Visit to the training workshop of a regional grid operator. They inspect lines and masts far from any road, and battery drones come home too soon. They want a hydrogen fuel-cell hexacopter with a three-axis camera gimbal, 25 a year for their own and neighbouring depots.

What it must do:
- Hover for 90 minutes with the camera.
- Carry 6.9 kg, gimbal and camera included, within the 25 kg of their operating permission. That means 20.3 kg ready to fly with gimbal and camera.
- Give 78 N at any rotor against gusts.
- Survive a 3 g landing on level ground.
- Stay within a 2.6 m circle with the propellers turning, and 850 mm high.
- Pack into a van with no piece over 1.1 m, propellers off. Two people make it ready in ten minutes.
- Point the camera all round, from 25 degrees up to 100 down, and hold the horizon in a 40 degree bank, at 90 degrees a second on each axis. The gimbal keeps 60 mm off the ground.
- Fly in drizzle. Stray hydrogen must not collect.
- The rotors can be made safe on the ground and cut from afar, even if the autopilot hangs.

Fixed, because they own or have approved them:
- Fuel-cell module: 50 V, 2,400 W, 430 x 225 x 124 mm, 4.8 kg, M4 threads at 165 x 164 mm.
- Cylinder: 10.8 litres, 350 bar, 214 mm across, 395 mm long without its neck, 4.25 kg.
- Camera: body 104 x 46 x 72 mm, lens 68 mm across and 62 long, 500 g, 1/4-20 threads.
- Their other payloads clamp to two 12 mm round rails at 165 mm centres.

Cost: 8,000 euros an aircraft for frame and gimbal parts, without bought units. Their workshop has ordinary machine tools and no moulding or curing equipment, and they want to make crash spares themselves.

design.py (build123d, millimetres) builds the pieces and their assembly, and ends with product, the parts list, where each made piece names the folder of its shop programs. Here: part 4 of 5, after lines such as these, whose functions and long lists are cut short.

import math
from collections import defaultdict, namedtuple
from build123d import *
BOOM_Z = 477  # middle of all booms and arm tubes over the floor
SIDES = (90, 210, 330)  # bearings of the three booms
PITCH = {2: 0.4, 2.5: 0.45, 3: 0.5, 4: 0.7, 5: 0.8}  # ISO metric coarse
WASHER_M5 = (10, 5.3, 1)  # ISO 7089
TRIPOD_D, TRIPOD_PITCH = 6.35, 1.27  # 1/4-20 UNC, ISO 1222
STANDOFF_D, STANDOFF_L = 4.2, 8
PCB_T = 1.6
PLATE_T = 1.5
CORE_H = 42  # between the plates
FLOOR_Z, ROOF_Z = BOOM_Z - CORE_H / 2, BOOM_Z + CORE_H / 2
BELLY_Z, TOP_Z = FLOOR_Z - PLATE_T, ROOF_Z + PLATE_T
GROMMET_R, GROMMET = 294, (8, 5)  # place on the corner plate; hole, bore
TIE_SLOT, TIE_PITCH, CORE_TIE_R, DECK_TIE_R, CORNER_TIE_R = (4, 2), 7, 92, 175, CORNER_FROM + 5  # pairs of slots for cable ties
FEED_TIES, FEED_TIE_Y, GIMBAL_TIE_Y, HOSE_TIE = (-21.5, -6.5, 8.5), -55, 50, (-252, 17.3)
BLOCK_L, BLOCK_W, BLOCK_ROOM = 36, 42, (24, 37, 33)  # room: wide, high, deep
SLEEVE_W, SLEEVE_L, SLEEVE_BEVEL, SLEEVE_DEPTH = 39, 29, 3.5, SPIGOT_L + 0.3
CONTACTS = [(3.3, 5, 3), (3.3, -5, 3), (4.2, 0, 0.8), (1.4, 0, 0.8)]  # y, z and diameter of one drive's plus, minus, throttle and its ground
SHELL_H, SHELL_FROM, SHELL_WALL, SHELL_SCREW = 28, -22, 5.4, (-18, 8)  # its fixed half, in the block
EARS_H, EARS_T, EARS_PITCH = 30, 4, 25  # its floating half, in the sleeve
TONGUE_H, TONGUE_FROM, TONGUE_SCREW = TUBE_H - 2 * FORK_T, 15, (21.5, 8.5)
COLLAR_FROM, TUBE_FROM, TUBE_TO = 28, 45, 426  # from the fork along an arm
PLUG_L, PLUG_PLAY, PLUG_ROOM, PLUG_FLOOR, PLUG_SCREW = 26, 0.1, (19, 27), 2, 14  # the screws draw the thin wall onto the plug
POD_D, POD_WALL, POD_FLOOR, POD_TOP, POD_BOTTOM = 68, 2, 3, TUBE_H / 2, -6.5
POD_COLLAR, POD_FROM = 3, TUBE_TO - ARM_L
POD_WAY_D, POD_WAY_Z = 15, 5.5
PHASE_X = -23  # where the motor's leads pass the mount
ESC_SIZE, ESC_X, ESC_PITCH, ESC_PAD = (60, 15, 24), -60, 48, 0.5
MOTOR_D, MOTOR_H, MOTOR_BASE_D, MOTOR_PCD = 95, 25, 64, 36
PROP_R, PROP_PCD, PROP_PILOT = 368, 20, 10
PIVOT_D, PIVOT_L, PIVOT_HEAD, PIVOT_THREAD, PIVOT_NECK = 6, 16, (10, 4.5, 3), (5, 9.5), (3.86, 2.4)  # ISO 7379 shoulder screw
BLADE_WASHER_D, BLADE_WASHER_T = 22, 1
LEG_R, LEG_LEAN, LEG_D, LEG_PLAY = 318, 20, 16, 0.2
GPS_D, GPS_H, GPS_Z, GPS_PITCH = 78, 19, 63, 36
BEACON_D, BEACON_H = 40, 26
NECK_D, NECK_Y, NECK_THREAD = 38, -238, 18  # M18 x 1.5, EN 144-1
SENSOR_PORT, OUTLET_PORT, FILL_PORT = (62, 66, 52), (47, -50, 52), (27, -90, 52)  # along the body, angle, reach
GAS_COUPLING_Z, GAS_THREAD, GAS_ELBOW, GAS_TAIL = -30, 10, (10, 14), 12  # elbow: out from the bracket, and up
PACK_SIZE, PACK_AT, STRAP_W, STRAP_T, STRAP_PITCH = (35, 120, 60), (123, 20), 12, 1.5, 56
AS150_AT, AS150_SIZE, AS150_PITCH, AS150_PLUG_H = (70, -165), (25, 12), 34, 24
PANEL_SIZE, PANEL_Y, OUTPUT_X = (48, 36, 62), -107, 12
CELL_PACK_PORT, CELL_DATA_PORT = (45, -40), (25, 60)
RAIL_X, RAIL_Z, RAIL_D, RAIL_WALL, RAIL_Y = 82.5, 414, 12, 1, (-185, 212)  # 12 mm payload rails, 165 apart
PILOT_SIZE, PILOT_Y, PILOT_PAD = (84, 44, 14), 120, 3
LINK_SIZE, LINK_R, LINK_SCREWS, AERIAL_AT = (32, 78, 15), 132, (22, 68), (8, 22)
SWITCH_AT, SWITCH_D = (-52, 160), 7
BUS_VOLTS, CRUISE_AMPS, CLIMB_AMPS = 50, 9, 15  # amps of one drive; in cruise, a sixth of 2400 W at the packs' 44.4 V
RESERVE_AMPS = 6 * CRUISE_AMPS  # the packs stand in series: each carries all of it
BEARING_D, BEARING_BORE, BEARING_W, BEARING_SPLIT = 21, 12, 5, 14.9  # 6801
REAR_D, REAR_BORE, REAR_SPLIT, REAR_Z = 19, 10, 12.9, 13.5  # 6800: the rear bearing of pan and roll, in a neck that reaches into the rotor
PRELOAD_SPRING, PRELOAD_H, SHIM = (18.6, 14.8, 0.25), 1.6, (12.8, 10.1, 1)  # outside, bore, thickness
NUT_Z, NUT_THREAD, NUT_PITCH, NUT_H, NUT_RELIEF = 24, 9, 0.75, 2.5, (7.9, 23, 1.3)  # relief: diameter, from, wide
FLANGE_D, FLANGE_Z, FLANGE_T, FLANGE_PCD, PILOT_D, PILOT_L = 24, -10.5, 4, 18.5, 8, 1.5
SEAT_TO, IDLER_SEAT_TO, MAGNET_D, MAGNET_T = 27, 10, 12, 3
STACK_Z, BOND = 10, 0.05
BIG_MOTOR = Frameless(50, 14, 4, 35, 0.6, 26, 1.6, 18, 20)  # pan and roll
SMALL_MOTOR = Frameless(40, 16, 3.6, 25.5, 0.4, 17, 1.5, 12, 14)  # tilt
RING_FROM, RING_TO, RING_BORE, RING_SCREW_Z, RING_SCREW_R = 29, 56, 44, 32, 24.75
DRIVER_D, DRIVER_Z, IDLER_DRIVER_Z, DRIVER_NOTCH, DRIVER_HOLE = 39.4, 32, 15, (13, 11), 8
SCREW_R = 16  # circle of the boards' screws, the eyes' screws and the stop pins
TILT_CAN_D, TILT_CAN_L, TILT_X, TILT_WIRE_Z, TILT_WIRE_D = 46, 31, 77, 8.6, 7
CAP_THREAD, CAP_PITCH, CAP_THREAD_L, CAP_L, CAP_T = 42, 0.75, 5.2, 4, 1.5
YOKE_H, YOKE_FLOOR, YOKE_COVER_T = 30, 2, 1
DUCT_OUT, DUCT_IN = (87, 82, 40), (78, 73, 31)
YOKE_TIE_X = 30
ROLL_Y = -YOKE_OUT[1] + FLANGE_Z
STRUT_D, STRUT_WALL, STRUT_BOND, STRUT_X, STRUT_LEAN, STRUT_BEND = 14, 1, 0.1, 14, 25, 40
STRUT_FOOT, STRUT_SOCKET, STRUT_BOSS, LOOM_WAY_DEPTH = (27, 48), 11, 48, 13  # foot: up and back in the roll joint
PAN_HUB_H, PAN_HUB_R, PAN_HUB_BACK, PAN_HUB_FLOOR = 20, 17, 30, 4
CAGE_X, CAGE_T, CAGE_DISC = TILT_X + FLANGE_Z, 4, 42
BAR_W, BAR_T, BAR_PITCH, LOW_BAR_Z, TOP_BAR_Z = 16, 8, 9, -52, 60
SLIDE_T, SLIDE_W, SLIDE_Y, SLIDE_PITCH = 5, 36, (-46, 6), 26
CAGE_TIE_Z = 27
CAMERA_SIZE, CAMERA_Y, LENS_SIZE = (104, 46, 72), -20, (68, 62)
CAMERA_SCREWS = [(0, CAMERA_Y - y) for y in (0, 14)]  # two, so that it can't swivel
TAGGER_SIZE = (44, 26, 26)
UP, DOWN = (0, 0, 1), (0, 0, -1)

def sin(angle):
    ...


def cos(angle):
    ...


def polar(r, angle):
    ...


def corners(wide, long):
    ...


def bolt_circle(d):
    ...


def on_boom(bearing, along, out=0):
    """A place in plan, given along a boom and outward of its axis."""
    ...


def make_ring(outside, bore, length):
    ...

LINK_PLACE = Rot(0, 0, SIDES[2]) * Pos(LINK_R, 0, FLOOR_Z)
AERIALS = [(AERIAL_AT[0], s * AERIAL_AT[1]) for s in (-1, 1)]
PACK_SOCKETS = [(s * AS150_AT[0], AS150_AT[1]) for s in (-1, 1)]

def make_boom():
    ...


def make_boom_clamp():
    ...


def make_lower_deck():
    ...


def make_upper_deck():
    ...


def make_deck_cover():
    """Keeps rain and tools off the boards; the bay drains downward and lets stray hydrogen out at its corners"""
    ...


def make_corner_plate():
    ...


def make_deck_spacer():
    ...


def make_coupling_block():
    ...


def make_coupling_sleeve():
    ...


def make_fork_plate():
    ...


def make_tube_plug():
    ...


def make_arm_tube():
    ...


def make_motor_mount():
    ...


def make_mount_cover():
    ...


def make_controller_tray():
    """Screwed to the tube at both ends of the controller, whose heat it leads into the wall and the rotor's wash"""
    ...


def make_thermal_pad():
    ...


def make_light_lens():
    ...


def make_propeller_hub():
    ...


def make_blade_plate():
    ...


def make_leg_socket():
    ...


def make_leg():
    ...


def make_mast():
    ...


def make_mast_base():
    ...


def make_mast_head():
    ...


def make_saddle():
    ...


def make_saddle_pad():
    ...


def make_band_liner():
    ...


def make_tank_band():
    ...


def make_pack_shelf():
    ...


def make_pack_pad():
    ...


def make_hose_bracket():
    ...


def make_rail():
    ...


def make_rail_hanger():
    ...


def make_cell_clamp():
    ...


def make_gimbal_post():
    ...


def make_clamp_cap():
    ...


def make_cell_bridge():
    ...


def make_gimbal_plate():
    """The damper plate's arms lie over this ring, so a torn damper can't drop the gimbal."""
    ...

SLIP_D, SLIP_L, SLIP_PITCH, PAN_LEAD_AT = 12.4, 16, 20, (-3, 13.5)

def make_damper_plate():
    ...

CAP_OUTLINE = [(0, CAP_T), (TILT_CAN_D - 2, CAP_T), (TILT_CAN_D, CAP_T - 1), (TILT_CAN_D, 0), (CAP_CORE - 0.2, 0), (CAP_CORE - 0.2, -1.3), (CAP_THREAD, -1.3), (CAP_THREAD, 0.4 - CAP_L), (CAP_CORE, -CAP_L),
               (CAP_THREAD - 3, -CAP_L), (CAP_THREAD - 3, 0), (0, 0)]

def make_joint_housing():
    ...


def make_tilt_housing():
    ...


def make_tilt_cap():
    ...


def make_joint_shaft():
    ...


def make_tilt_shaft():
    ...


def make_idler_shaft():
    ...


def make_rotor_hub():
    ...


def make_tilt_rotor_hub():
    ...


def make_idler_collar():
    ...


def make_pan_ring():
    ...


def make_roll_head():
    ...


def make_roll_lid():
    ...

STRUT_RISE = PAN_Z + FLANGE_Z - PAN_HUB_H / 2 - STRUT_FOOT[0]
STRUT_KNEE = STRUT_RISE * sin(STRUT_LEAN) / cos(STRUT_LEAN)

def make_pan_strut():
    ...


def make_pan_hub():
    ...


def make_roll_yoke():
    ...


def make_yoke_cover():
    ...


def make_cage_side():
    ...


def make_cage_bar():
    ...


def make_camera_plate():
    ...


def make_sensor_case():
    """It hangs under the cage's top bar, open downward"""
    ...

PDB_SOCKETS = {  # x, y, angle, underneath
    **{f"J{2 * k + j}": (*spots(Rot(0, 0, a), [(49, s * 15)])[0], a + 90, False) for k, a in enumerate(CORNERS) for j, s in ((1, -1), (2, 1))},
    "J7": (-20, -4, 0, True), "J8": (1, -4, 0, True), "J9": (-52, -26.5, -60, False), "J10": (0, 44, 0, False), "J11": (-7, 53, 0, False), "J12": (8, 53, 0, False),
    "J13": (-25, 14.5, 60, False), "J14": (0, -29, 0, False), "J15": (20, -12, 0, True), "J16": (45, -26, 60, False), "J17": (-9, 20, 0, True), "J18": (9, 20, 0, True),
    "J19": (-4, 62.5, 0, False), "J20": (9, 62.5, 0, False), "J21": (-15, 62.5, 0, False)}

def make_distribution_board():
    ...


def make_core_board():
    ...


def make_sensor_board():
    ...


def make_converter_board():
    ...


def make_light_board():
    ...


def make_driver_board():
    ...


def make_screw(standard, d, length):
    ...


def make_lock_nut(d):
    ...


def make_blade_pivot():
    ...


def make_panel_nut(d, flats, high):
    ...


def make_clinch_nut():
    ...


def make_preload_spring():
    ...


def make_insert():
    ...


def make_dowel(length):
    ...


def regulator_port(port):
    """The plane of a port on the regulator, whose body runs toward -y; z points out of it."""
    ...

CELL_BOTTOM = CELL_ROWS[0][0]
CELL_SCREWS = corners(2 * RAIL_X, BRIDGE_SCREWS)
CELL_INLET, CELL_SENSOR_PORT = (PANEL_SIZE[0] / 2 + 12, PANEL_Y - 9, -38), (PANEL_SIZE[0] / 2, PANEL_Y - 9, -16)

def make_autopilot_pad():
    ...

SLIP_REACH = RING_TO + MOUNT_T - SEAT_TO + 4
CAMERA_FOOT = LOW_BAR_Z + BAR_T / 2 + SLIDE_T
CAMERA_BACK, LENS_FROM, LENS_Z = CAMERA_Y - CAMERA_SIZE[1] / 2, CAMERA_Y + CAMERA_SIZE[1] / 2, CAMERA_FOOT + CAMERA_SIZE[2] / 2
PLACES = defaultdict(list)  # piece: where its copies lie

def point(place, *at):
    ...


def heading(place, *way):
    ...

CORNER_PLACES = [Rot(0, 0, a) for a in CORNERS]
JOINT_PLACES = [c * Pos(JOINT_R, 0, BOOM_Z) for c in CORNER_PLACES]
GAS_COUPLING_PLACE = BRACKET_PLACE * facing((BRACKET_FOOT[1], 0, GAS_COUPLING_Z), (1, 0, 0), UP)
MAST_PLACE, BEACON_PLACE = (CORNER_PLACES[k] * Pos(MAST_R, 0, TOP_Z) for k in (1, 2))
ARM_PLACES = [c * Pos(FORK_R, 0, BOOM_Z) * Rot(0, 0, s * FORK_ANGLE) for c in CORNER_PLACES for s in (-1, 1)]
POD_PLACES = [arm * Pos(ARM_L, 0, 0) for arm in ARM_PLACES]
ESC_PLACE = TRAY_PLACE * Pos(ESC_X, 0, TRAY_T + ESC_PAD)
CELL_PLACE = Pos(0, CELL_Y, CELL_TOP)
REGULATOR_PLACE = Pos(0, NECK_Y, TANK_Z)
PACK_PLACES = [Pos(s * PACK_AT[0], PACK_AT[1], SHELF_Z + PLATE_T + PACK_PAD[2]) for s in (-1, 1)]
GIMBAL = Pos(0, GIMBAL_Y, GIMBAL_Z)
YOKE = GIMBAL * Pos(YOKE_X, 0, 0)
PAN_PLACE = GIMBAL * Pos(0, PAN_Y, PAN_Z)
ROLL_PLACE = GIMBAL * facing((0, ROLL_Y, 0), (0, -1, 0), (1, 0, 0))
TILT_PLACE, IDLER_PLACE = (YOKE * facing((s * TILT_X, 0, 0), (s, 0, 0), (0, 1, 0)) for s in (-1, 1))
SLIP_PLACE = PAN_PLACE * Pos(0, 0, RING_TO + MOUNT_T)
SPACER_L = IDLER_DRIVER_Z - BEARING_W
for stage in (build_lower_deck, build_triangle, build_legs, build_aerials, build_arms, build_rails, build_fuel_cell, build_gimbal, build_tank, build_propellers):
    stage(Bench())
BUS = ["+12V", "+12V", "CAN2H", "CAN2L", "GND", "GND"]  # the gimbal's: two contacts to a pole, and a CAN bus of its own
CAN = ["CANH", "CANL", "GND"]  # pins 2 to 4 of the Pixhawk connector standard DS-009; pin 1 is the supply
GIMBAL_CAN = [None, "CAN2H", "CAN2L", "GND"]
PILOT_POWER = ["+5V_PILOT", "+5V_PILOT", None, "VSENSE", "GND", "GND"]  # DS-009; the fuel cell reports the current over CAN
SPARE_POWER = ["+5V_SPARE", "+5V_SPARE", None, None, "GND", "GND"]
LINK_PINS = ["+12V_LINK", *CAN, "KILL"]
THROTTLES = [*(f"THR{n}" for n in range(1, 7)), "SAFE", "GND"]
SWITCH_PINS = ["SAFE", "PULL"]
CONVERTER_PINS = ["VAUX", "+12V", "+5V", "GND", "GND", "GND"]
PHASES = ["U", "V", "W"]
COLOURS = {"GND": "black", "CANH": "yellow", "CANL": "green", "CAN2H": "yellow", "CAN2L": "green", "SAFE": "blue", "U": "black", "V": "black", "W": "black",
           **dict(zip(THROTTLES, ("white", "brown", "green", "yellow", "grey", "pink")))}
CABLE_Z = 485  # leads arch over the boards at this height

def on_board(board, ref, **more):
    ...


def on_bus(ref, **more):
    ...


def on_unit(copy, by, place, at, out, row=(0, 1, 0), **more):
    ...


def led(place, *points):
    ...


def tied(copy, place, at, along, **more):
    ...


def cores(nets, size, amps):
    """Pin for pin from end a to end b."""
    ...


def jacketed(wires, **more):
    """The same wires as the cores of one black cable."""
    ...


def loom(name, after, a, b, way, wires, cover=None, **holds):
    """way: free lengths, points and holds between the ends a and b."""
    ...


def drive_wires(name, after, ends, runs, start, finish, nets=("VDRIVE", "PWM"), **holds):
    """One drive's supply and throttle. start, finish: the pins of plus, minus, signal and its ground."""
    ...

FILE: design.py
def wire_drive(n):
    k, side, arm, pod = (n + 1) // 2, (-1) ** n, ARM_PLACES[n - 1], POD_PLACES[n - 1]
    corner, joint, core, controller, case = CORNER_PLACES[k - 1], JOINT_PLACES[k - 1], f"Core board-{n}", f"Speed controller-{n}", pod * ESC_PLACE
    front, fitted, plugs = ESC_SIZE[0] / 2, f"@coupling {k}", ("power.2", "power.1", "signal.1", "signal.2")
    a, b = ([f"{end}.{pin}" for pin in range(1, 5)] for end in "ab")

    def contacts(piece, x, out):
        return on_unit(f"{piece}-{k}", "solder", joint, (x, side * CONTACTS[0][0], 0), (out, 0, 0), UP, pins={str(pin): point(joint, x, side * y, z) for pin, (y, z, _) in enumerate(CONTACTS, 1)})

    def on_core(power, signal, after):
        return {end: on_board(core, ref, after=after, keyed="rotor's number on a flag; plugged once, in the works") for end, ref in (("power", power), ("signal", signal))}

    drive_wires(f"Bus link {n}", "Distribution board-1", {"a": on_bus(f"J{n}"), **on_core("J1", "J4", "Core board-6")},
                [["a", 64, *led(corner, (60, side * 15 - 3, CABLE_Z - 3)), "power"], ["a", 80, *led(corner, (62, side * 15 + 8, CABLE_Z - 3)), "signal"]], a, plugs, (f"VDRIVE{n}>VDRIVE", f"PWM{n}>PWM"))
    drive_wires(f"Arm feed {n}", f"Arm socket-{k}", {**on_core("J2", "J3", fitted), "b": contacts("Arm socket", BLOCK_ROOM[2] - BLOCK_L - 2, -1)},
                [["power", 41, "fork"], ["signal", 55, "fork"], {"via": ["fork", 40, "tie", 142, *led(corner, (LEG_R, side * 2, BOOM_Z + side * 4)), "b"], "cover": "braid"}], plugs, b,
                fork={"at": point(corner, 218, side * 20 + 2, FLOOR_Z + 9), "along": heading(corner, 1, 0, 0)},
                tie=tied(f"Corner plate-{k}", corner, (CORNER_TIE_R, side * 14, FLOOR_Z + 4.5), (1, 0, 0), after=fitted))
    drive_wires(f"Arm loom {n}", controller, {"a": contacts("Arm plug", SLEEVE_DEPTH + EARS_T, 1), "b": on_unit(controller, "lead", case, (-front, 0, ESC_SIZE[2] / 2), (-1, 0, 0), UP, pitch=4)},
                [{"via": ["a", 345, *led(arm, (TONGUE_FROM, 0, 0), (TUBE_FROM + PLUG_L, 0, 0)), "b"], "cover": "braid"}], a, b)
    loom(f"Motor leads {n}", controller, on_unit(f"Motor base-{n}", "lead", pod, (PHASE_X, 0, POD_TOP), DOWN, pitch=3.5), on_unit(controller, "solder", case, (front, 0, 19), (1, 0, 0), pitch=4),
         [90, *led(pod, (-POD_D / 2, 0, POD_WAY_Z + 2), (POD_FROM - PLUG_L, 0, POD_WAY_Z + 2))], cores(PHASES, 16, 12))
    loom(f"Light lead {n}", f"Light board-{n}", on_unit(controller, "lead", case, (front, 0, 12), (1, 0, 0), pitch=1.5), on_board(f"Light board-{n}", "J1"),
         [115, *led(pod, (POD_FROM - PLUG_L, 0, 0.5), (-POD_D / 2, 0, 0.5))], jacketed(cores(["+5V", "GND"], 28, 0.15)))


def wire_avionics():
    world, pilot = Location(), Pos(0, PILOT_Y, FLOOR_Z + PILOT_PAD + PILOT_SIZE[2])
    loom("Converter lead", "Core board-6", on_bus("J9"), on_board("Converter board-1", "J1"), [65, *led(world, (-58, -34, 490), (-88, -51, 490))], cores(CONVERTER_PINS, 22, 2))
    for name, ref, x, nets, long in (("Throttle lead", "J10", 1, THROTTLES, 97), ("Autopilot supply", "J11", -25, PILOT_POWER, 85), ("Spare supply", "J19", -12, SPARE_POWER, 72),
                                     ("Autopilot bus", "J12", 14, [None, *CAN], 80), ("Gimbal bus", "J20", 25, GIMBAL_CAN, 75)):
        start = PDB_SOCKETS[ref]
        loom(name, "Autopilot-1", on_bus(ref, keyed="port's name on a flag"), on_unit("Autopilot-1", f"JST GH {len(nets)}", pilot, (x, -14, 0), UP, (1, 0, 0), keyed="port's name on a flag"),
             [long, *led(world, ((2 * start[0] + x) / 3, start[1] + 12, CABLE_Z + 6), (x, 94, CABLE_Z + 8))], jacketed(cores(nets, 28, 0.3)))
    loom("Link lead", "Video link-1", on_bus("J16"), on_unit("Video link-1", "JST GH 5", LINK_PLACE, (-LINK_SIZE[0] / 2, 12, 9), (-1, 0, 0)),
         [80, *led(LINK_PLACE, (-60, 4, 26), (-36, 11, 12))], jacketed(cores(LINK_PINS, 28, 0.4)))
    loom("Switch lead", "Switch nut-1", on_unit("Arming switch-1", "solder", world, (*SWITCH_AT, BELLY_Z + 14), UP, (1, 0, 0), pitch=3), on_bus("J21"),
         [138, *led(world, (-52, 144, CABLE_Z + 2), (-44, 100, CABLE_Z), (-26, 72, CABLE_Z + 3))], jacketed(cores(SWITCH_PINS, 28, 0.02)))
    for name, ref, k, end, above_plate, lengths in (
            ("Satellite", "J13", 1, on_unit("Satellite receiver-1", "lead", MAST_PLACE, (-30, 0, GPS_Z), DOWN, pitch=1.2), (), (120, 85, 86, 79)),
            ("Traffic", "J14", 2, on_unit("Traffic receiver-1", "lead", BEACON_PLACE, (0.4 - BEACON_D / 2, 0, CORE_H + 5), (-1, 0, 0), pitch=1.2), [(GROMMET_R + 1, 0, TOP_Z + 38)], (110, 85, 86, 74))):
        corner = CORNER_PLACES[k]
        loom(f"{name} lead", end["on"], end, on_bus(ref, fitted_in_place=True),
             [lengths[0], *led(corner, *above_plate, (GROMMET_R, 0, TOP_Z + 5), (GROMMET_R, 0, ROOF_Z - 4), (GROMMET_R - 13, 0, CABLE_Z)), "tie",
              lengths[1], "deck", lengths[2], "core", lengths[3], *led(corner, (48, 0, CABLE_Z + 3))], jacketed(cores([f"+5V_{name.upper()}", *CAN], 30, 0.15), d=2.8),
             tie=tied(f"Corner plate-{k + 4}", corner, (CORNER_TIE_R, 0, ROOF_Z - 2), (-1, 0, 0)),
             deck=tied("Upper deck-1", corner, (DECK_TIE_R, 0, ROOF_Z - 2), (-1, 0, 0)),
             core={"by": "tape", "on": "Upper deck-1", "at": point(corner, CORE_TIE_R, 0, ROOF_Z - 1.6), "along": heading(corner, -1, 0, 0)})


def wire_power():
    world = Location()
    for n, ref, x, loop, rise, tie_x, lengths in ((1, "J8", -OUTPUT_X, [(-24, -238, 253)], -36, sum(FEED_TIES[1:]) / 2, (65, 355)),
                                                  (2, "J7", OUTPUT_X, [(0, -238, 243), (-36, -238, 241)], -50, sum(FEED_TIES[:2]) / 2, (66, 410))):
        loom(f"Main feed {n}", "Distribution board-1", on_bus(ref),
             on_unit("Fuel cell case-1", "XT90", CELL_PLACE, (x, PANEL_Y - 6, -2 - PANEL_SIZE[2]), DOWN, after="@fuel cell", keyed="the two outputs are in parallel"),
             [lengths[0], *led(world, (PDB_SOCKETS[ref][0], -20, 443)), "tie", lengths[1], *led(world, (tie_x - 4, -130, 405), (rise + 10, -215, 372), (rise, -235, 335), (rise, -237, 272), *reversed(loop))],
             cores(["VBUS", "GND"], 10, 3 * CRUISE_AMPS), "sleeve", tie=tied("Lower deck-1", world, (tie_x, FEED_TIE_Y, BELLY_Z - 6), (0, -1, 0), after="@fuel cell"))
    loom("Fuel cell data", "@fuel cell", on_bus("J15"), on_unit("Fuel cell case-1", "JST GH 4", CELL_PLACE, (*CELL_DATA_PORT, 0), UP, (1, 0, 0)),
         [120, *led(world, (21, -18, 435), (25, -60, 380))], jacketed(cores([None, *CAN], 28, 0.02)))
    for n, (pack, (x, y)) in enumerate(zip(PACK_PLACES, PACK_SOCKETS), 1):
        side, wires = (-1) ** n, cores(["PACK", "GND"], 8, RESERVE_AMPS)
        loom(f"Pack lead {n}", f"Pack plug-{n}", on_unit(f"Reserve pack-{n}", "lead", pack, (side * 5, -PACK_SIZE[1] / 2, 26), (0, -1, 0), (1, 0, 0), pitch=7),
             on_unit(f"Pack socket-{n}", "AS150", world, (x, y, TOP_Z + 5 + AS150_PLUG_H), UP, (1, 0, 0), drawn=f"Pack plug-{n}"),
             [175, *led(world, (side * 126, -100, 556), (side * 112, -134, 556), (side * 84, -160, 554))], wires, "sleeve")
        loom(f"Reserve feed {n}", "@upper deck", on_unit(f"Pack socket-{n}", "solder", world, (x, y, TOP_Z - 10), DOWN, (1, 0, 0), pitch=12),
             on_unit("Fuel cell case-1", "AS150", CELL_PLACE, (side * CELL_PACK_PORT[0], CELL_PACK_PORT[1], 0), UP, (1, 0, 0), after="@fuel cell", keyed="either pack may take either port"),
             [115, *led(world, (x - side * 3, y, FLOOR_Z), (side * 51, y, 415))], wires, "sleeve")

    def on_regulator(port, by):
        return on_unit("Regulator-1", by, REGULATOR_PLACE * regulator_port(port).location, (0, 0, port[2]), UP)

    def on_rail(side, d):
        return tied("Rail-2", world, (RAIL_X + side * (RAIL_D + d + 0.4) / 2, RAIL_Y[0] + 5, RAIL_Z), (0, -0.4, -1))

    hose = [{"kind": "black PU hose 4x2.5", "d": 4, "from": "a", "to": "b"}]
    loom("Cylinder hose", "Pack plug-2", on_regulator(OUTLET_PORT, "fitting"), on_unit("Gas coupling-1", "fitting", GAS_COUPLING_PLACE, (GAS_ELBOW[1], 0, GAS_ELBOW[0]), (1, 0, 0)),
         [175, *led(world, (55, -298, 550), (74, -330, 480))], hose)
    loom("Hydrogen hose", "Pack plug-2", on_unit("Gas coupling-1", "fitting", GAS_COUPLING_PLACE, (0, 0, -GAS_TAIL), DOWN), on_unit("Fuel cell case-1", "fitting", CELL_PLACE, CELL_INLET, (1, 0, 0)),
         [185, *led(world, (42, -295, 422), (88, -205, 436)), "rail", 160, *led(world, (92, -215, 378), (76, -248, 330))], hose, rail=on_rail(1, 4))
    loom("Pressure sensor cable", "Pack plug-2", on_regulator(SENSOR_PORT, "lead"), on_unit("Fuel cell case-1", "M5 3", CELL_PLACE, CELL_SENSOR_PORT, (1, 0, 0)),
         [253, *led(world, (29, -300, 688), (41, -299, 688), (52, -298, 655), (64, -296, 550)), "tie",
          195, *led(world, (70, -305, 450), (70, -270, 436), (74, -205, 440)), "rail", 125, *led(world, (80, -208, 382), (74, -242, 350))],
         [{"kind": "3x0.14 cable", "d": 3, "from": "a", "to": "b", "cores": [["+5V", "1", "1", "brown", 0.02], ["GND", "3", "3", "blue", 0.02], ["PRESSURE", "2", "2", "black", 0.02]]}],
         tie=tied("Deck spacer-13", world, (*on_boom(SIDES[2], HOSE_TIE[0] + 3, HOSE_TIE[1] + 3.5), BOOM_Z + 6), DOWN), rail=on_rail(-1, 3))
    # from the module's purge valve to its exhaust port, where the fans thin the gas and blow it out
    loom("Purge tube", "Pack plug-2", on_unit("Fuel cell case-1", "fitting", CELL_PLACE, (0, -30, CELL_BOTTOM), DOWN), on_unit("Fuel cell case-1", "fitting", CELL_PLACE, (0, -8, CELL_BOTTOM), DOWN),
         [105, *led(CELL_PLACE, (0, -23, CELL_BOTTOM - 24), (-1, -2, CELL_BOTTOM - 36), (-2, 10, CELL_BOTTOM - 22))], [{"kind": "black PU hose 3x2", "d": 3, "from": "a", "to": "b"}])


def duct(side, z):
    """Along the middle of the yoke's duct, from the back to one eye."""
    wide, back, bend = ((a + b) / 2 for a, b in zip(DUCT_OUT, DUCT_IN))
    return led(YOKE, *((side * (wide - bend + bend * sin(a)), bend - back - bend * cos(a), z * cos(a)) for a in (0, 30, 60, 90)))


def gimbal_bus(size, amps, supply="+12V"):
    """Loose, fine-stranded supply wires and a twisted CAN pair; amps of both contacts together."""
    wires = cores([supply, supply, *BUS[2:]], size, amps / 2)
    pair = {"kind": f"2xAWG{size + 2} silicone twisted pair", "d": {28: 1.6, 30: 1.2}[size], "from": "a", "to": "b", "cores": [[net, str(pin), str(pin), COLOURS[net], 0.02] for pin, net in enumerate(BUS[2:4], 3)]}
    return [*wires[:2], *wires[4:], pair]


def wire_gimbal():
    world, pan, roll, tilt = Location(), *(f"Driver board-{n}" for n in (1, 2, 3))
    phases, wall, chained = cores(PHASES, 28, 0.6), -TILT_CAN_D / 2, {"fitted_in_place": True, "keyed": "in and out carry the same bus"}
    coax = [{"kind": "75 ohm micro coax", "d": 0.6, "from": "a", "to": "b"}]

    def slip_leads(copy, z, out):
        return on_unit(copy, "lead", SLIP_PLACE, (-0.6, 0, z), out, pins={str(n): point(SLIP_PLACE * Pos(-0.6, 0), *polar(1, 60 * n), z) for n in range(1, 7)})

    def on_post(spacer, place):
        return tied(spacer, place, (0, 4 - SCREW_R, PCB_T + SPACER_L - 2), (-1, 0, -0.6))

    def on_deck(x):
        return tied("Lower deck-1", world, (x, GIMBAL_TIE_Y, BELLY_Z - 1.7), (0, -1, 0), after="@gimbal")

    for name, ref, end, x, way, lengths, wires in (
            ("Pan lead", "J17", on_board(pan, "J1"), -TIE_PITCH, led(PAN_PLACE, (9, 7, 46), (0, 12, 50), (*PAN_LEAD_AT, RING_TO + 3), (-6, 14, 85)), (130, 36), gimbal_bus(28, 0.5, "+12V>+12V_PAN")),
            ("Slip ring lead", "J18", slip_leads("Slip ring body-1", 4, UP), TIE_PITCH, led(PAN_PLACE, (3, 6, 88)), (95, 36), gimbal_bus(28, 1.3, "+12V_RING"))):
        loom(name, end.get("board") or end["on"], end, on_bus(ref, after="@gimbal", fitted_in_place=True, keyed="port's name on a flag"),
             [lengths[0], *way, *led(world, (x, 76, 445)), "tie", lengths[1], *led(world, (x, 28, 447))], wires, "sleeve", tie=on_deck(x))
    loom("Video lead", "Slip ring body-1", on_unit("Slip ring body-1", "lead", SLIP_PLACE, (0, -3.5, 4), UP), on_unit("Video link-1", "U.FL", LINK_PLACE, (-LINK_SIZE[0] / 2, 30, 9), (-1, 0, 0), UP, exit=heading(LINK_PLACE, 0, 1, 0), after="@gimbal"),
         [90, *led(world, (0, 80, 420), (0, 70, 447)), "tie", 100, *led(world, (4, 36, 449), (30, 24, 449)), "bridge", 90, *led(world, (105, 16, 451), (122, -2, 455), (124, -14, 463))], coax,
         tie=on_deck(0), bridge=tied("Lower deck-1", world, (80, 22, BELLY_Z - 0.8), (*polar(1, 15), 0), after="@gimbal"))
    for n, (name, place) in enumerate((("Pan", PAN_PLACE), ("Roll", ROLL_PLACE)), 1):
        loom(f"{name} motor leads", f"Driver board-{n}", on_unit(f"Joint windings-{n}", "lead", place, (-20, 0, STACK_Z + BIG_MOTOR.stack + BIG_MOTOR.turns), UP, pitch=1.2),
             on_board(f"Driver board-{n}", "J3"), [30, *led(place, (-19, 0, 39), (-14, 0, 45))], phases)
    knee, setback = Vector(STRUT_X, ROLL_Y - STRUT_FOOT[1] + STRUT_KNEE, STRUT_FOOT[0] + STRUT_RISE), STRUT_BEND * math.tan(math.radians(45 - STRUT_LEAN / 2))
    middle, floor = FLANGE_Z - PAN_HUB_H / 2, YOKE_FLOOR - YOKE_H / 2

    def strut(x):
        return [*led(PAN_PLACE, (STRUT_X + x, -17, middle)), *led(GIMBAL, *(knee + (x, setback - STRUT_BEND * sin(a), STRUT_BEND * (cos(a) - 1)) for a in (0, 22, 44, 90 - STRUT_LEAN))),
                *led(ROLL_PLACE, (STRUT_X - 1 + x, *STRUT_FOOT))]

    loom("Pan arm loom", "@roll joint", slip_leads("Slip ring rotor-1", -SLIP_REACH, DOWN), on_board(roll, "J1", **chained),
         [255, *led(PAN_PLACE, (-0.6, 0, FLANGE_Z - 2), (4, -5, middle)), *strut(-1), *led(ROLL_PLACE, (12.5, 11, 47))], gimbal_bus(28, 1.3), "sleeve")
    loom("Yoke loom", "@tilt encoder", on_board(roll, "J2", after="@roll yoke", **chained), on_board(tilt, "J1", **chained),
         [23, *led(ROLL_PLACE, (8, -9, 47)), "post", 124, *led(ROLL_PLACE, (-8, -8, 41), (-4, -2, 44), (-0.6, 0, DRIVER_Z), (-0.6, 0, FLANGE_Z - 1)), *led(GIMBAL, (8, -77, -2)), "duct",
          153, *duct(1, 2)[2:], *led(IDLER_PLACE, (wall, 1, TILT_WIRE_Z), (-16.5, 2, 12), (-16, 3, 20), (-10, 7, 26), (7, 7, 28))], gimbal_bus(30, 0.9),
         post={**on_post("Board spacer-1", ROLL_PLACE * Pos(0, 0, DRIVER_Z)), "after": "@roll yoke"}, duct=tied("Roll yoke-1", YOKE, (YOKE_TIE_X, 2.2 - DUCT_OUT[1], floor + 1.4), (1, 0, 0)))
    loom("Tilt motor leads", "@tilt encoder", on_unit("Tilt windings-1", "lead", TILT_PLACE, (SMALL_MOTOR.rim - SMALL_MOTOR.d / 2, 0, TILT_WIRE_Z), (-1, 0, 0), pitch=1.1), on_board(tilt, "J3"),
         [105, *reversed(duct(-1, -10)), "left", 2 * YOKE_TIE_X + 1, "right", 135, *duct(1, -10), *led(IDLER_PLACE, (wall, -1.6, TILT_WIRE_Z), (-17, -2.5, 12), (-17, -2, 22), (-13, -1, 27))], phases, "twisted",
         **{hold: tied("Roll yoke-1", YOKE, (s * YOKE_TIE_X, -DUCT_IN[1] - 2, floor + 1.3), (1, 0, 0)) for hold, s in (("left", -1), ("right", 1))})
    side, top, cheek = CAMERA_SIZE[0] / 2, CAMERA_FOOT + CAMERA_SIZE[2], CAGE_X - CAGE_T
    # tied at both ends with the tilt in the middle of its range, so that the plugs take none of the twist
    loom("Cage lead", "@top bar", on_board(tilt, "J2", **chained), on_board("Sensor board-1", "J1", **chained),
         [20, *led(IDLER_PLACE, (9, -8, 28.5)), "post", 121, *led(IDLER_PLACE, (-8, -8, 24), (-4, -2, 27), (0, 0.6, IDLER_DRIVER_Z), (0, 0.6, FLANGE_Z - CAGE_T)), *led(YOKE, (cheek - 7, 0, 7), (cheek - 5, 0, 17)), "cage", 26],
         gimbal_bus(30, 0.5), post=on_post("Board spacer-4", IDLER_PLACE * Pos(0, 0, IDLER_DRIVER_Z)), cage=tied("Cage side-2", YOKE, (cheek - 2.2, 0, CAGE_TIE_Z), UP))
    loom("Camera lead", "@camera", on_board("Sensor board-1", "J2", keyed=chained["keyed"]), on_unit("Camera-1", "JST SH 6", YOKE, (42, LENS_FROM, 18), (0, 1, 0), (1, 0, 0)),
         [42, *led(YOKE, (41, 18, 28))], gimbal_bus(30, 0.45))
    loom("Camera video", "@roll joint", on_unit("Slip ring rotor-1", "lead", SLIP_PLACE, (1.9, 0, -SLIP_REACH), DOWN), on_unit("Camera-1", "U.FL", YOKE, (side, -20, -24), (1, 0, 0), exit=UP, after="@camera"),
         [370, *led(PAN_PLACE, (1.9, 0, FLANGE_Z - 2), (8, -2, middle)), *strut(2), *led(ROLL_PLACE, (10, 10, 53), (2, 1, 50), (1.6, 0, DRIVER_Z), (1.6, 0, FLANGE_Z - 1)), *led(GIMBAL, (10, -78, 3)), "duct",
          212, *duct(1, 8)[2:], *led(IDLER_PLACE, (wall, 0, TILT_WIRE_Z + 2), (-15, 0, 13), (-14, 1, 23), (-7, 3, 27), (0, -1.6, IDLER_DRIVER_Z), (0, -1.6, FLANGE_Z - CAGE_T)), *led(YOKE, (cheek - 6, -4, -8))],
         coax, duct=tied("Roll yoke-1", YOKE, (YOKE_TIE_X, 4.6 - DUCT_OUT[1], floor + 0.6), (1, 0, 0), after="@roll yoke"))
    loom("Geotagger lead", "@camera", on_unit("Camera-1", "JST SH 3", YOKE, (40, -26, top), UP), on_unit("Geotagger-1", "JST SH 3", YOKE, (TAGGER_SIZE[0] / 2, -5, TOP_BAR_Z + 16), (1, 0, 0)),
         [70, *led(YOKE, (42, -23, TOP_BAR_Z), (36, -8, TOP_BAR_Z + 15))], jacketed(cores(["+5V", "SHUTTER", "GND"], 28, 0.1)))


for number in range(1, 7):
    wire_drive(number)
wire_avionics()
wire_power()
wire_gimbal()

# ================================================================ parts list
CARBON, BLACK, BRIGHT, RED, DARK = "#1c1e20 paint", "black anodised", "plain aluminium", "red anodised", "#26292b plastic"
AL_BAR, AL_TUBE, AL_PLATE, AL_SHEET = "aluminium 6061-T6", "aluminium 6063-T6", "aluminium 7075-T6", "aluminium 5052-H32"
MADE = {
    (AL_TUBE, BLACK): ["Boom", "Arm tube", "Rail"],
    ("aluminium 6061-T4", BLACK): ["Pan strut"],
    (AL_PLATE, BLACK): ["Leg", "Lower deck", "Upper deck", "Corner plate", "Mount cover", "Camera plate", "Gimbal plate", "Damper plate", "Blade plate", "Cage side", "Roll lid", "Propeller hub"],
    (AL_PLATE, RED): ["Fork plate"],
    (AL_BAR, BRIGHT): ["Coupling sleeve", "Tube plug", "Rotor hub", "Tilt rotor hub", "Idler collar", "Controller tray"],
    (AL_BAR, BLACK): ["Boom clamp", "Deck spacer", "Coupling block", "Motor mount", "Leg socket", "Rail hanger", "Cell clamp", "Gimbal post", "Joint housing", "Tilt housing", "Tilt cap",
                      "Pan ring", "Roll head", "Pan hub", "Roll yoke", "Cage bar", "Mast", "Mast base", "Clamp cap"],
    (AL_SHEET, BRIGHT): ["Cell bridge"],
    (AL_SHEET, BLACK): ["Tank band", "Yoke cover", "Pack shelf", "Hose bracket"],
    ("stainless steel 303", "stainless steel"): ["Joint shaft", "Tilt shaft", "Idler shaft"],
    ("ASA", "black plastic"): ["Saddle", "Mast head", "Sensor case"],
    ("PC", "black plastic"): ["Deck cover"],
    ("rubber EPDM", "black rubber"): ["Saddle pad", "Pack pad"],
    ("silicone", "grey rubber"): ["Thermal pad"],
    ("foam", "black rubber"): ["Autopilot pad", "Band liner"],
    ("FR4", "green"): ["Distribution board", "Core board", "Converter board", "Light board", "Driver board", "Sensor board"],
}
# Every screw without a lock nut is set with medium thread locker
SCREWS = {"Cap screw": ("ISO4762", ["M2x5", "M2.5x5", "M2.5x16", "M2.5x25", "M3x12", "M3x25", "M3x30", "M3x50", "M4x8"]),
          "Button": ("ISO7380", ["M2.5x6", "M2.5x8", "M3x6", "M3x8", "M3x10", "M3x14", "M4x8", "M4x10"])}
MOTOR = "brushless outrunner motor 8608, 100 KV, 50 V, 30 A peak, shaft 15"
FUEL_CELL = "air-cooled PEM fuel cell module 50 V 2400 W with fans, inlet and purge valves, hybrid battery charger and short-circuit-proof switched outputs"
TANK = "carbon-wrapped hydrogen cylinder 10.8 L, 350 bar, neck M18 x 1.5"
JOINT_MOTOR = "frameless torque motor 50 x 14, bore 26, 0.42 N m, 12 V gimbal winding"
TILT_MOTOR = "frameless torque motor 40 x 16, bore 17, 0.2 N m, 12 V gimbal winding"
SLIP_RING = "capsule slip ring 12.4, 6 ways, 2 A, and a 75 ohm way for HD-SDI video"
ARM_CONNECTOR = "blind-mate hybrid connector 60 V, four gold contacts of 30 A and four for signals"
CAMERA = "full-frame inspection camera with 35 mm lens, 12 V 5 W"


def bought(name, finish, material, grams, threads=(), **more):
    return {"bought": name, "finish": finish, "material": material, "grams": grams, **({"threads": list(threads)} if threads else {}), **more}


def threads(d, points, z0, z1, pitch=None, male=False):
    return [{"male": male, "d": d, "pitch": pitch or PITCH[d], "from": [x, y, z0], "to": [x, y, z1]} for x, y in points]


AXIS = [(0, 0)]
PIECES = {
    **{name: {"folder": name.lower().replace(" ", "_"), "material": material, "finish": finish} for (material, finish), names in MADE.items() for name in names},
    "Red lens": {"folder": "light_lens", "material": "acrylic", "finish": "#e02020 plastic"},
    "Green lens": {"folder": "light_lens", "material": "acrylic", "finish": "#20c050 plastic"},
    "Blue lens": {"folder": "light_lens", "material": "acrylic", "finish": "#3040e0 plastic"},
    **{f"{kind} {size}": {"bought": f"{standard} {size}", "finish": "stainless steel"} for kind, (standard, sizes) in SCREWS.items() for size in sizes},
    "Lock nut M3": {"bought": "ISO10511 M3", "finish": "stainless steel"},
    "Lock nut M5": {"bought": "ISO7040 M5", "finish": "stainless steel"},
    "Washer M5": {"bought": "ISO7089 M5", "finish": "stainless steel"},
    "Clinch nut M3": {"bought": "CLINCH M3"},
    "Blade pivot": bought("shoulder screw 6 x 16, M5, class 12.9, ISO 7379", "zinc steel", "alloy steel, zinc flake", 7, threads(5, AXIS, -PIVOT_L - PIVOT_NECK[1], -PIVOT_L - PIVOT_THREAD[1], male=True)),
    "Blade washer": bought("thrust washer 6 x 22 x 1, acetal", "black plastic", "acetal (POM)", 0.5),
    "Standoff": {"bought": "STANDOFF M3x8"},
    "Insert M4": {"bought": "INSERT M4x8"},
    "Tilt stop pin": bought("hardened dowel pin 4 x 14, ISO 8734", "stainless steel", "stainless steel 420, hardened", 1.4),
    "Roll stop pin": bought("hardened dowel pin 4 x 18, ISO 8734", "stainless steel", "stainless steel 420, hardened", 1.8),
    "Bearing outer ring": {"bought": "BEARING 6801"},
    "Bearing inner ring": {"bought": "BEARING 6801"},
    "Rear bearing outer ring": {"bought": "BEARING 6800"},
    "Rear bearing inner ring": {"bought": "BEARING 6800"},
    "Preload spring": bought("wave spring washer for a 19 mm bearing, free height 3, 53 N at 1.6", "stainless steel", "stainless spring steel", 0.2, flexible=True),
    "Shim ring": bought("shim ring 10 x 12.8 x 1 for a bearing's inner ring", "stainless steel", "stainless steel 304", 0.4),
    "Spindle nut": bought("thin nut M9 x 0.75", "nickel", "brass", 1.3, threads(NUT_THREAD, AXIS, 0, NUT_H, NUT_PITCH)),
    "Board spacer": bought("aluminium round spacer M2.5 x 10, plain, outside 5", BRIGHT, "aluminium", 0.4),
    "Lock pin": bought("clevis pin 4 x 47 with cross hole, stainless", "stainless steel", "stainless steel 304", 6),
    "Spring cotter": bought("spring cotter for a 4 mm pin, wire 0.8", "stainless steel", "stainless spring wire", 0.2, flexible=True),
    "Tripod screw": bought("camera screw 1/4-20 x 13, hexagon socket", "stainless steel", "stainless steel 304", 5, threads(TRIPOD_D, AXIS, 0, -BAR_T - 5, TRIPOD_PITCH, True)),
    "Camera screw": bought("camera screw 1/4-20 x 10, hexagon socket", "stainless steel", "stainless steel 304", 4.5, threads(TRIPOD_D, AXIS, 0, -SLIDE_T - 5, TRIPOD_PITCH, True)),
    "Corner grommet": bought("rubber grommet for an 8 mm hole, 8 x 5, 1.5 mm panel", "black rubber", "rubber", 0.5, flexible=True),
    "Deck grommet": bought("oval rubber grommet for a 37 x 21 slot, 1.5 mm panel", "black rubber", "rubber", 2.2, flexible=True),
    "Tilt bush": bought("silicone sleeve bush 7 x 6", "black rubber", "silicone", 0.03, flexible=True),
    "Hub bush": bought("silicone sleeve bush 8 x 5", "black rubber", "silicone", 0.08, flexible=True),
    "Foot": bought("rubber ferrule for 16 mm tube", "black rubber", "rubber", 6),
    "Damper rubber": bought("hollow gimbal damper ball 17 x 15 for 300 g, 1.4 N/mm", "black rubber", "silicone", 1.6, flexible=True),
    "Arm socket": bought(f"{ARM_CONNECTOR}: socket with brass nuts", "black plastic", "PA6-GF30", 16, [
        {"male": False, "d": 3, "pitch": PITCH[3], "from": [SHELL_SCREW[0], y, z], "to": [SHELL_SCREW[0], y - math.copysign(SHELL_WALL, y), z]} for y, z in corners(BLOCK_ROOM[0] - 0.1, 2 * SHELL_SCREW[1])]),
    "Arm plug": bought(f"{ARM_CONNECTOR}: flanged plug", "black plastic", "PA6-GF30", 9),
    "Motor base": bought(MOTOR, BLACK, "aluminium 7075", 38, threads(4, bolt_circle(MOTOR_PCD), 0, 6.5)),
    "Motor stator": bought(MOTOR, "copper", "copper on silicon steel", 125),
    "Motor bearing": bought(MOTOR, "steel", "bearing steel", 15),
    "Motor bell": bought(MOTOR, BLACK, "aluminium, steel and magnets", 97, threads(3, bolt_circle(PROP_PCD), MOTOR_H, MOTOR_H - 5.9)),
    "Blade CW": bought("folding propeller blade 29 x 9.5 inch, bushed for a 6 mm pivot, clockwise", CARBON, "carbon fibre", 38),
    "Blade CCW": bought("folding propeller blade 29 x 9.5 inch, bushed for a 6 mm pivot, counter-clockwise", CARBON, "carbon fibre", 38),
    "Speed controller": bought("sensorless speed controller 60 V 40 A with adjustable current limit and 5 V light output", BLACK, "aluminium", 45, threads(2.5, [(s * ESC_PITCH / 2, 0) for s in (-1, 1)], 0, 6)),
    "Hydrogen cylinder": bought(TANK, "#141c22 paint", "carbon fibre", 4100),
    "Cylinder boss": bought(TANK, BRIGHT, "aluminium", 150, threads(NECK_THREAD, AXIS, 0, 24, 1.5)),
    "Regulator": bought("hydrogen regulator 350 to 0.8 bar with fill valve, relief and pressure sensor", BRIGHT, "aluminium", 315, [{"male": True, "d": NECK_THREAD, "pitch": 1.5, "from": [0, 0, 0], "to": [0, 20, 0]}]),
    "Gas coupling": bought("self-sealing bulkhead elbow quick coupling for 4 mm hose, M10 x 1", BLACK, "aluminium", 12, threads(GAS_THREAD, AXIS, 0, -7, 1, True)),
    "Bulkhead nut": bought("thin nut M10 x 1", "nickel", "brass", 2.3, threads(GAS_THREAD, AXIS, 0, 3, 1)),
    "Fuel cell case": bought(FUEL_CELL, "#2c3230 paint", "magnesium", 900, threads(4, CELL_SCREWS, 0, -10)),
    "Fuel cell stack": bought(FUEL_CELL, "stainless steel", "stainless foil and membranes", 1450),
    "Fuel cell fan": bought(FUEL_CELL, "black plastic", "PBT", 200),
    "Fuel cell controller": bought(FUEL_CELL, BRIGHT, "aluminium", 600),
    "Reserve pack": bought("lithium polymer pack 6S 22.2 V 3300 mAh 60C with protection and thermistor", "#2f6fb0 plastic", "lithium polymer", 535),
    "Pack strap": bought("hook-and-loop strap 12 x 250", "black fabric", "fabric webbing", 3, flexible=True),
    "Pack socket": bought("AS150 panel socket with brass nuts, 90 A", "#d8b030 plastic", "PA6", 15, threads(3, [(s * AS150_PITCH / 2, 0) for s in (-1, 1)], 0, 5)),
    "Pack plug": bought("AS150 anti-spark plug, 90 A", "#d8b030 plastic", "PA6", 14),
    "Autopilot": bought("autopilot with three inertial units, barometer, two supply inputs and two CAN ports, 5 V 2.5 W", "dark grey plastic", "aluminium", 60),
    "Video link": bought("HD-SDI video and command link 2.4 GHz with a switched output, 12 V 4 W", BLACK, "aluminium", 68, threads(2.5, corners(*LINK_SCREWS), 0, 6) + threads(TRIPOD_D, AERIALS, 0, -8, 0.706, True)),
    "Aerial": bought("stub aerial 2.4 GHz, SMA", "black plastic", "brass and plastic", 7, threads(TRIPOD_D, AXIS, -2, -9, 0.706)),
    "Arming switch": bought("latching arming push switch M7, 5 V 0.1 A", "red plastic", "brass and plastic", 4, threads(SWITCH_D, AXIS, -PLATE_T, 4, 0.75, True)),
    "Switch nut": bought("panel nut M7 x 0.75", "nickel", "brass", 0.8, threads(SWITCH_D, AXIS, 0, 2, 0.75)),
    "Satellite receiver": bought("GNSS receiver with compass and brass inserts, CAN, 5 V 0.6 W", "black plastic", "ASA", 50, threads(3, [(0, s * GPS_PITCH / 2) for s in (-1, 1)], 0, 6.5)),
    "Traffic receiver": bought("ADS-B receiver and remote ID beacon, CAN, 5 V 0.5 W", "black plastic", "ASA", 25),
    "Strobe": bought("self-contained anti-collision strobe, rechargeable", "#e02020 plastic", "PC", 6),
    "Joint stator": bought(JOINT_MOTOR, "steel", "laminated silicon steel", 85),
    "Joint windings": bought(JOINT_MOTOR, "copper", "copper, potted", 34),
    "Joint rotor": bought(JOINT_MOTOR, "nickel", "steel ring with neodymium magnets", 48),
    "Tilt stator": bought(TILT_MOTOR, "steel", "laminated silicon steel", 74),
    "Tilt windings": bought(TILT_MOTOR, "copper", "copper, potted", 22),
    "Tilt rotor": bought(TILT_MOTOR, "nickel", "steel ring with neodymium magnets", 36),
    "Encoder magnet": bought("ring magnet 12 x 8 x 3, magnetised across, neodymium", "nickel", "neodymium", 1.4),
    "Slip ring body": bought(SLIP_RING, "black plastic", "aluminium", 6, threads(2.5, [(s * SLIP_PITCH / 2, 0) for s in (-1, 1)], 0, 4)),
    "Slip ring rotor": bought(SLIP_RING, "brass", "brass", 3),
    "Camera": bought(CAMERA, DARK, "magnesium", 480, threads(TRIPOD_D, CAMERA_SCREWS, CAMERA_FOOT, CAMERA_FOOT + 7, TRIPOD_PITCH)),
    "Camera glass": bought(CAMERA, "#101828 plastic", "glass", 20),
    "Geotagger": bought("camera trigger and geotagging unit, 5 V 0.5 W", DARK, "aluminium", 35, threads(TRIPOD_D, AXIS, 0, 7, TRIPOD_PITCH)),
}
PIECES["Tilt housing"]["threads"] = threads(CAP_THREAD, AXIS, TILT_CAN_L, TILT_CAN_L - CAP_THREAD_L, CAP_PITCH)
PIECES["Tilt cap"]["threads"] = threads(CAP_THREAD, AXIS, CAP_OUTLINE[7][1], CAP_OUTLINE[6][1], CAP_PITCH, True)
PIECES["Joint shaft"]["threads"] = threads(NUT_THREAD, AXIS, sum(NUT_RELIEF[1:]), SEAT_TO, NUT_PITCH, True)


def flight(turns, seconds, **gimbal):
    return {"move": {**{f"rotor {n}": 360 * turns * (-1) ** n for n in range(1, 7)}, **gimbal}, "seconds": seconds, "steady": True}


def copies(piece, shape):
    return [place * shape for place in PLACES[piece]]


if __name__ == "__main__":
    assembly = Compound(children=[
        *copies("Boom", make_boom()),  # Boom
        *copies("Arm tube", make_arm_tube()),  # Arm tube
        *copies("Rail", make_rail()),  # Rail
        *copies("Pan strut", make_pan_strut()),  # Pan strut
        *copies("Leg", make_leg()),  # Leg
        *copies("Lower deck", make_lower_deck()),  # Lower deck
        *copies("Upper deck", make_upper_deck()),  # Upper deck
        *copies("Corner plate", make_corner_plate()),  # Corner plate
        *copies("Mount cover", make_mount_cover()),  # Mount cover
        *copies("Pack shelf", make_pack_shelf()),  # Pack shelf
        *copies("Pack pad", make_pack_pad()),  # Pack pad
        *copies("Deck cover", make_deck_cover()),  # Deck cover
        *copies("Hose bracket", make_hose_bracket()),  # Hose bracket
        *copies("Gimbal plate", make_gimbal_plate()),  # Gimbal plate
        *copies("Damper plate", make_damper_plate()),  # Damper plate
        *copies("Blade plate", make_blade_plate()),  # Blade plate
        *copies("Cage side", make_cage_side()),  # Cage side
        *copies("Camera plate", make_camera_plate()),  # Camera plate

        *copies("Roll lid", make_roll_lid()),  # Roll lid
        *copies("Propeller hub", make_propeller_hub()),  # Propeller hub
        *copies("Fork plate", make_fork_plate()),  # Fork plate
        *copies("Coupling sleeve", make_coupling_sleeve()),  # Coupling sleeve
        *copies("Tube plug", make_tube_plug()),  # Tube plug
        *copies("Rotor hub", make_rotor_hub()),  # Rotor hub
        *copies("Tilt rotor hub", make_tilt_rotor_hub()),  # Tilt rotor hub
        *copies("Idler collar", make_idler_collar()),  # Idler collar
        *copies("Boom clamp", make_boom_clamp()),  # Boom clamp
        *copies("Deck spacer", make_deck_spacer()),  # Deck spacer
        *copies("Coupling block", make_coupling_block()),  # Coupling block
        *copies("Motor mount", make_motor_mount()),  # Motor mount
        *copies("Leg socket", make_leg_socket()),  # Leg socket
        *copies("Rail hanger", make_rail_hanger()),  # Rail hanger
        *copies("Cell clamp", make_cell_clamp()),  # Cell clamp
        *copies("Gimbal post", make_gimbal_post()),  # Gimbal post
        *copies("Clamp cap", make_clamp_cap()),  # Clamp cap
        *copies("Joint housing", make_joint_housing()),  # Joint housing
        *copies("Tilt housing", make_tilt_housing()),  # Tilt housing
        *copies("Tilt cap", make_tilt_cap()),  # Tilt cap
        *copies("Pan ring", make_pan_ring()),  # Pan ring
        *copies("Roll head", make_roll_head()),  # Roll head
        *copies("Pan hub", make_pan_hub()),  # Pan hub
        *copies("Roll yoke", make_roll_yoke()),  # Roll yoke
        *copies("Cage bar", make_cage_bar()),  # Cage bar
        *copies("Mast", make_mast()),  # Mast
        *copies("Mast base", make_mast_base()),  # Mast base
        *copies("Controller tray", make_controller_tray()),  # Controller tray
        *copies("Cell bridge", make_cell_bridge()),  # Cell bridge
        *copies("Tank band", make_tank_band()),  # Tank band
        *copies("Yoke cover", make_yoke_cover()),  # Yoke cover
        *copies("Joint shaft", make_joint_shaft()),  # Joint shaft
        *copies("Tilt shaft", make_tilt_shaft()),  # Tilt shaft
        *copies("Idler shaft", make_idler_shaft()),  # Idler shaft
        *copies("Saddle", make_saddle()),  # Saddle
        *copies("Mast head", make_mast_head()),  # Mast head
        *copies("Sensor case", make_sensor_case()),  # Sensor case
        *copies("Saddle pad", make_saddle_pad()),  # Saddle pad
        *copies("Thermal pad", make_thermal_pad()),  # Thermal pad
        *copies("Autopilot pad", make_autopilot_pad()),  # Autopilot pad
        *copies("Band liner", make_band_liner()),  # Band liner
        *copies("Distribution board", make_distribution_board()),  # Distribution board
        *copies("Core board", make_core_board()),  # Core board
        *copies("Converter board", make_converter_board()),  # Converter board
        *copies("Light board", make_light_board()),  # Light board
        *copies("Driver board", make_driver_board()),  # Driver board
        *copies("Sensor board", make_sensor_board()),  # Sensor board
        *copies("Red lens", make_light_lens()),  # Red lens
        *copies("Green lens", make_light_lens()),  # Green lens
        *copies("Blue lens", make_light_lens()),  # Blue lens
        *copies("Cap screw M2x5", make_screw("ISO4762", 2, 5)),  # Cap screw M2x5
        *copies("Cap screw M2.5x5", make_screw("ISO4762", 2.5, 5)),  # Cap screw M2.5x5
        *copies("Cap screw M2.5x16", make_screw("ISO4762", 2.5, 16)),  # Cap screw M2.5x16
        *copies("Cap screw M2.5x25", make_screw("ISO4762", 2.5, 25)),  # Cap screw M2.5x25
        *copies("Cap screw M3x12", make_screw("ISO4762", 3, 12)),  # Cap screw M3x12
        *copies("Cap screw M3x25", make_screw("ISO4762", 3, 25)),  # Cap screw M3x25
        *copies("Cap screw M3x30", make_screw("ISO4762", 3, 30)),  # Cap screw M3x30
        *copies("Cap screw M3x50", make_screw("ISO4762", 3, 50)),  # Cap screw M3x50
        *copies("Cap screw M4x8", make_screw("ISO4762", 4, 8)),  # Cap screw M4x8
        *copies("Button M2.5x6", make_screw("ISO7380", 2.5, 6)),  # Button M2.5x6
        *copies("Button M2.5x8", make_screw("ISO7380", 2.5, 8)),  # Button M2.5x8
        *copies("Button M3x6", make_screw("ISO7380", 3, 6)),  # Button M3x6
        *copies("Button M3x8", make_screw("ISO7380", 3, 8)),  # Button M3x8
        *copies("Button M3x10", make_screw("ISO7380", 3, 10)),  # Button M3x10
        *copies("Button M3x14", make_screw("ISO7380", 3, 14)),  # Button M3x14
        *copies("Button M4x8", make_screw("ISO7380", 4, 8)),  # Button M4x8
        *copies("Button M4x10", make_screw("ISO7380", 4, 10)),  # Button M4x10
        *copies("Lock nut M3", make_lock_nut(3)),  # Lock nut M3
        *copies("Lock nut M5", make_lock_nut(5)),  # Lock nut M5
        *copies("Washer M5", make_ring(*WASHER_M5)),  # Washer M5
        *copies("Clinch nut M3", make_clinch_nut()),  # Clinch nut M3
        *copies("Blade pivot", make_blade_pivot()),  # Blade pivot
        *copies("Blade washer", make_ring(BLADE_WASHER_D, PIVOT_D + 0.1, BLADE_WASHER_T)),  # Blade washer
        *copies("Standoff", make_ring(STANDOFF_D, 3, STANDOFF_L)),  # Standoff
        *copies("Insert M4", make_insert()),  # Insert M4
        *copies("Tilt stop pin", make_dowel(14)),  # Tilt stop pin
        *copies("Roll stop pin", make_dowel(18)),  # Roll stop pin
        *copies("Bearing outer ring", make_ring(BEARING_D, BEARING_SPLIT + 0.1, BEARING_W)),  # Bearing outer ring
        *copies("Bearing inner ring", make_ring(BEARING_SPLIT, BEARING_BORE, BEARING_W)),  # Bearing inner ring
        *copies("Rear bearing outer ring", make_ring(REAR_D, REAR_SPLIT + 0.1, BEARING_W)),  # Rear bearing outer ring
        *copies("Rear bearing inner ring", make_ring(REAR_SPLIT, REAR_BORE, BEARING_W)),  # Rear bearing inner ring
        *copies("Preload spring", make_preload_spring()),  # Preload spring
        *copies("Shim ring", make_ring(*SHIM)),  # Shim ring
        *copies("Spindle nut", make_panel_nut(NUT_THREAD, 12, NUT_H)),  # Spindle nut
        *copies("Board spacer", make_ring(5, 2.7, IDLER_DRIVER_Z - BEARING_W)),  # Board spacer
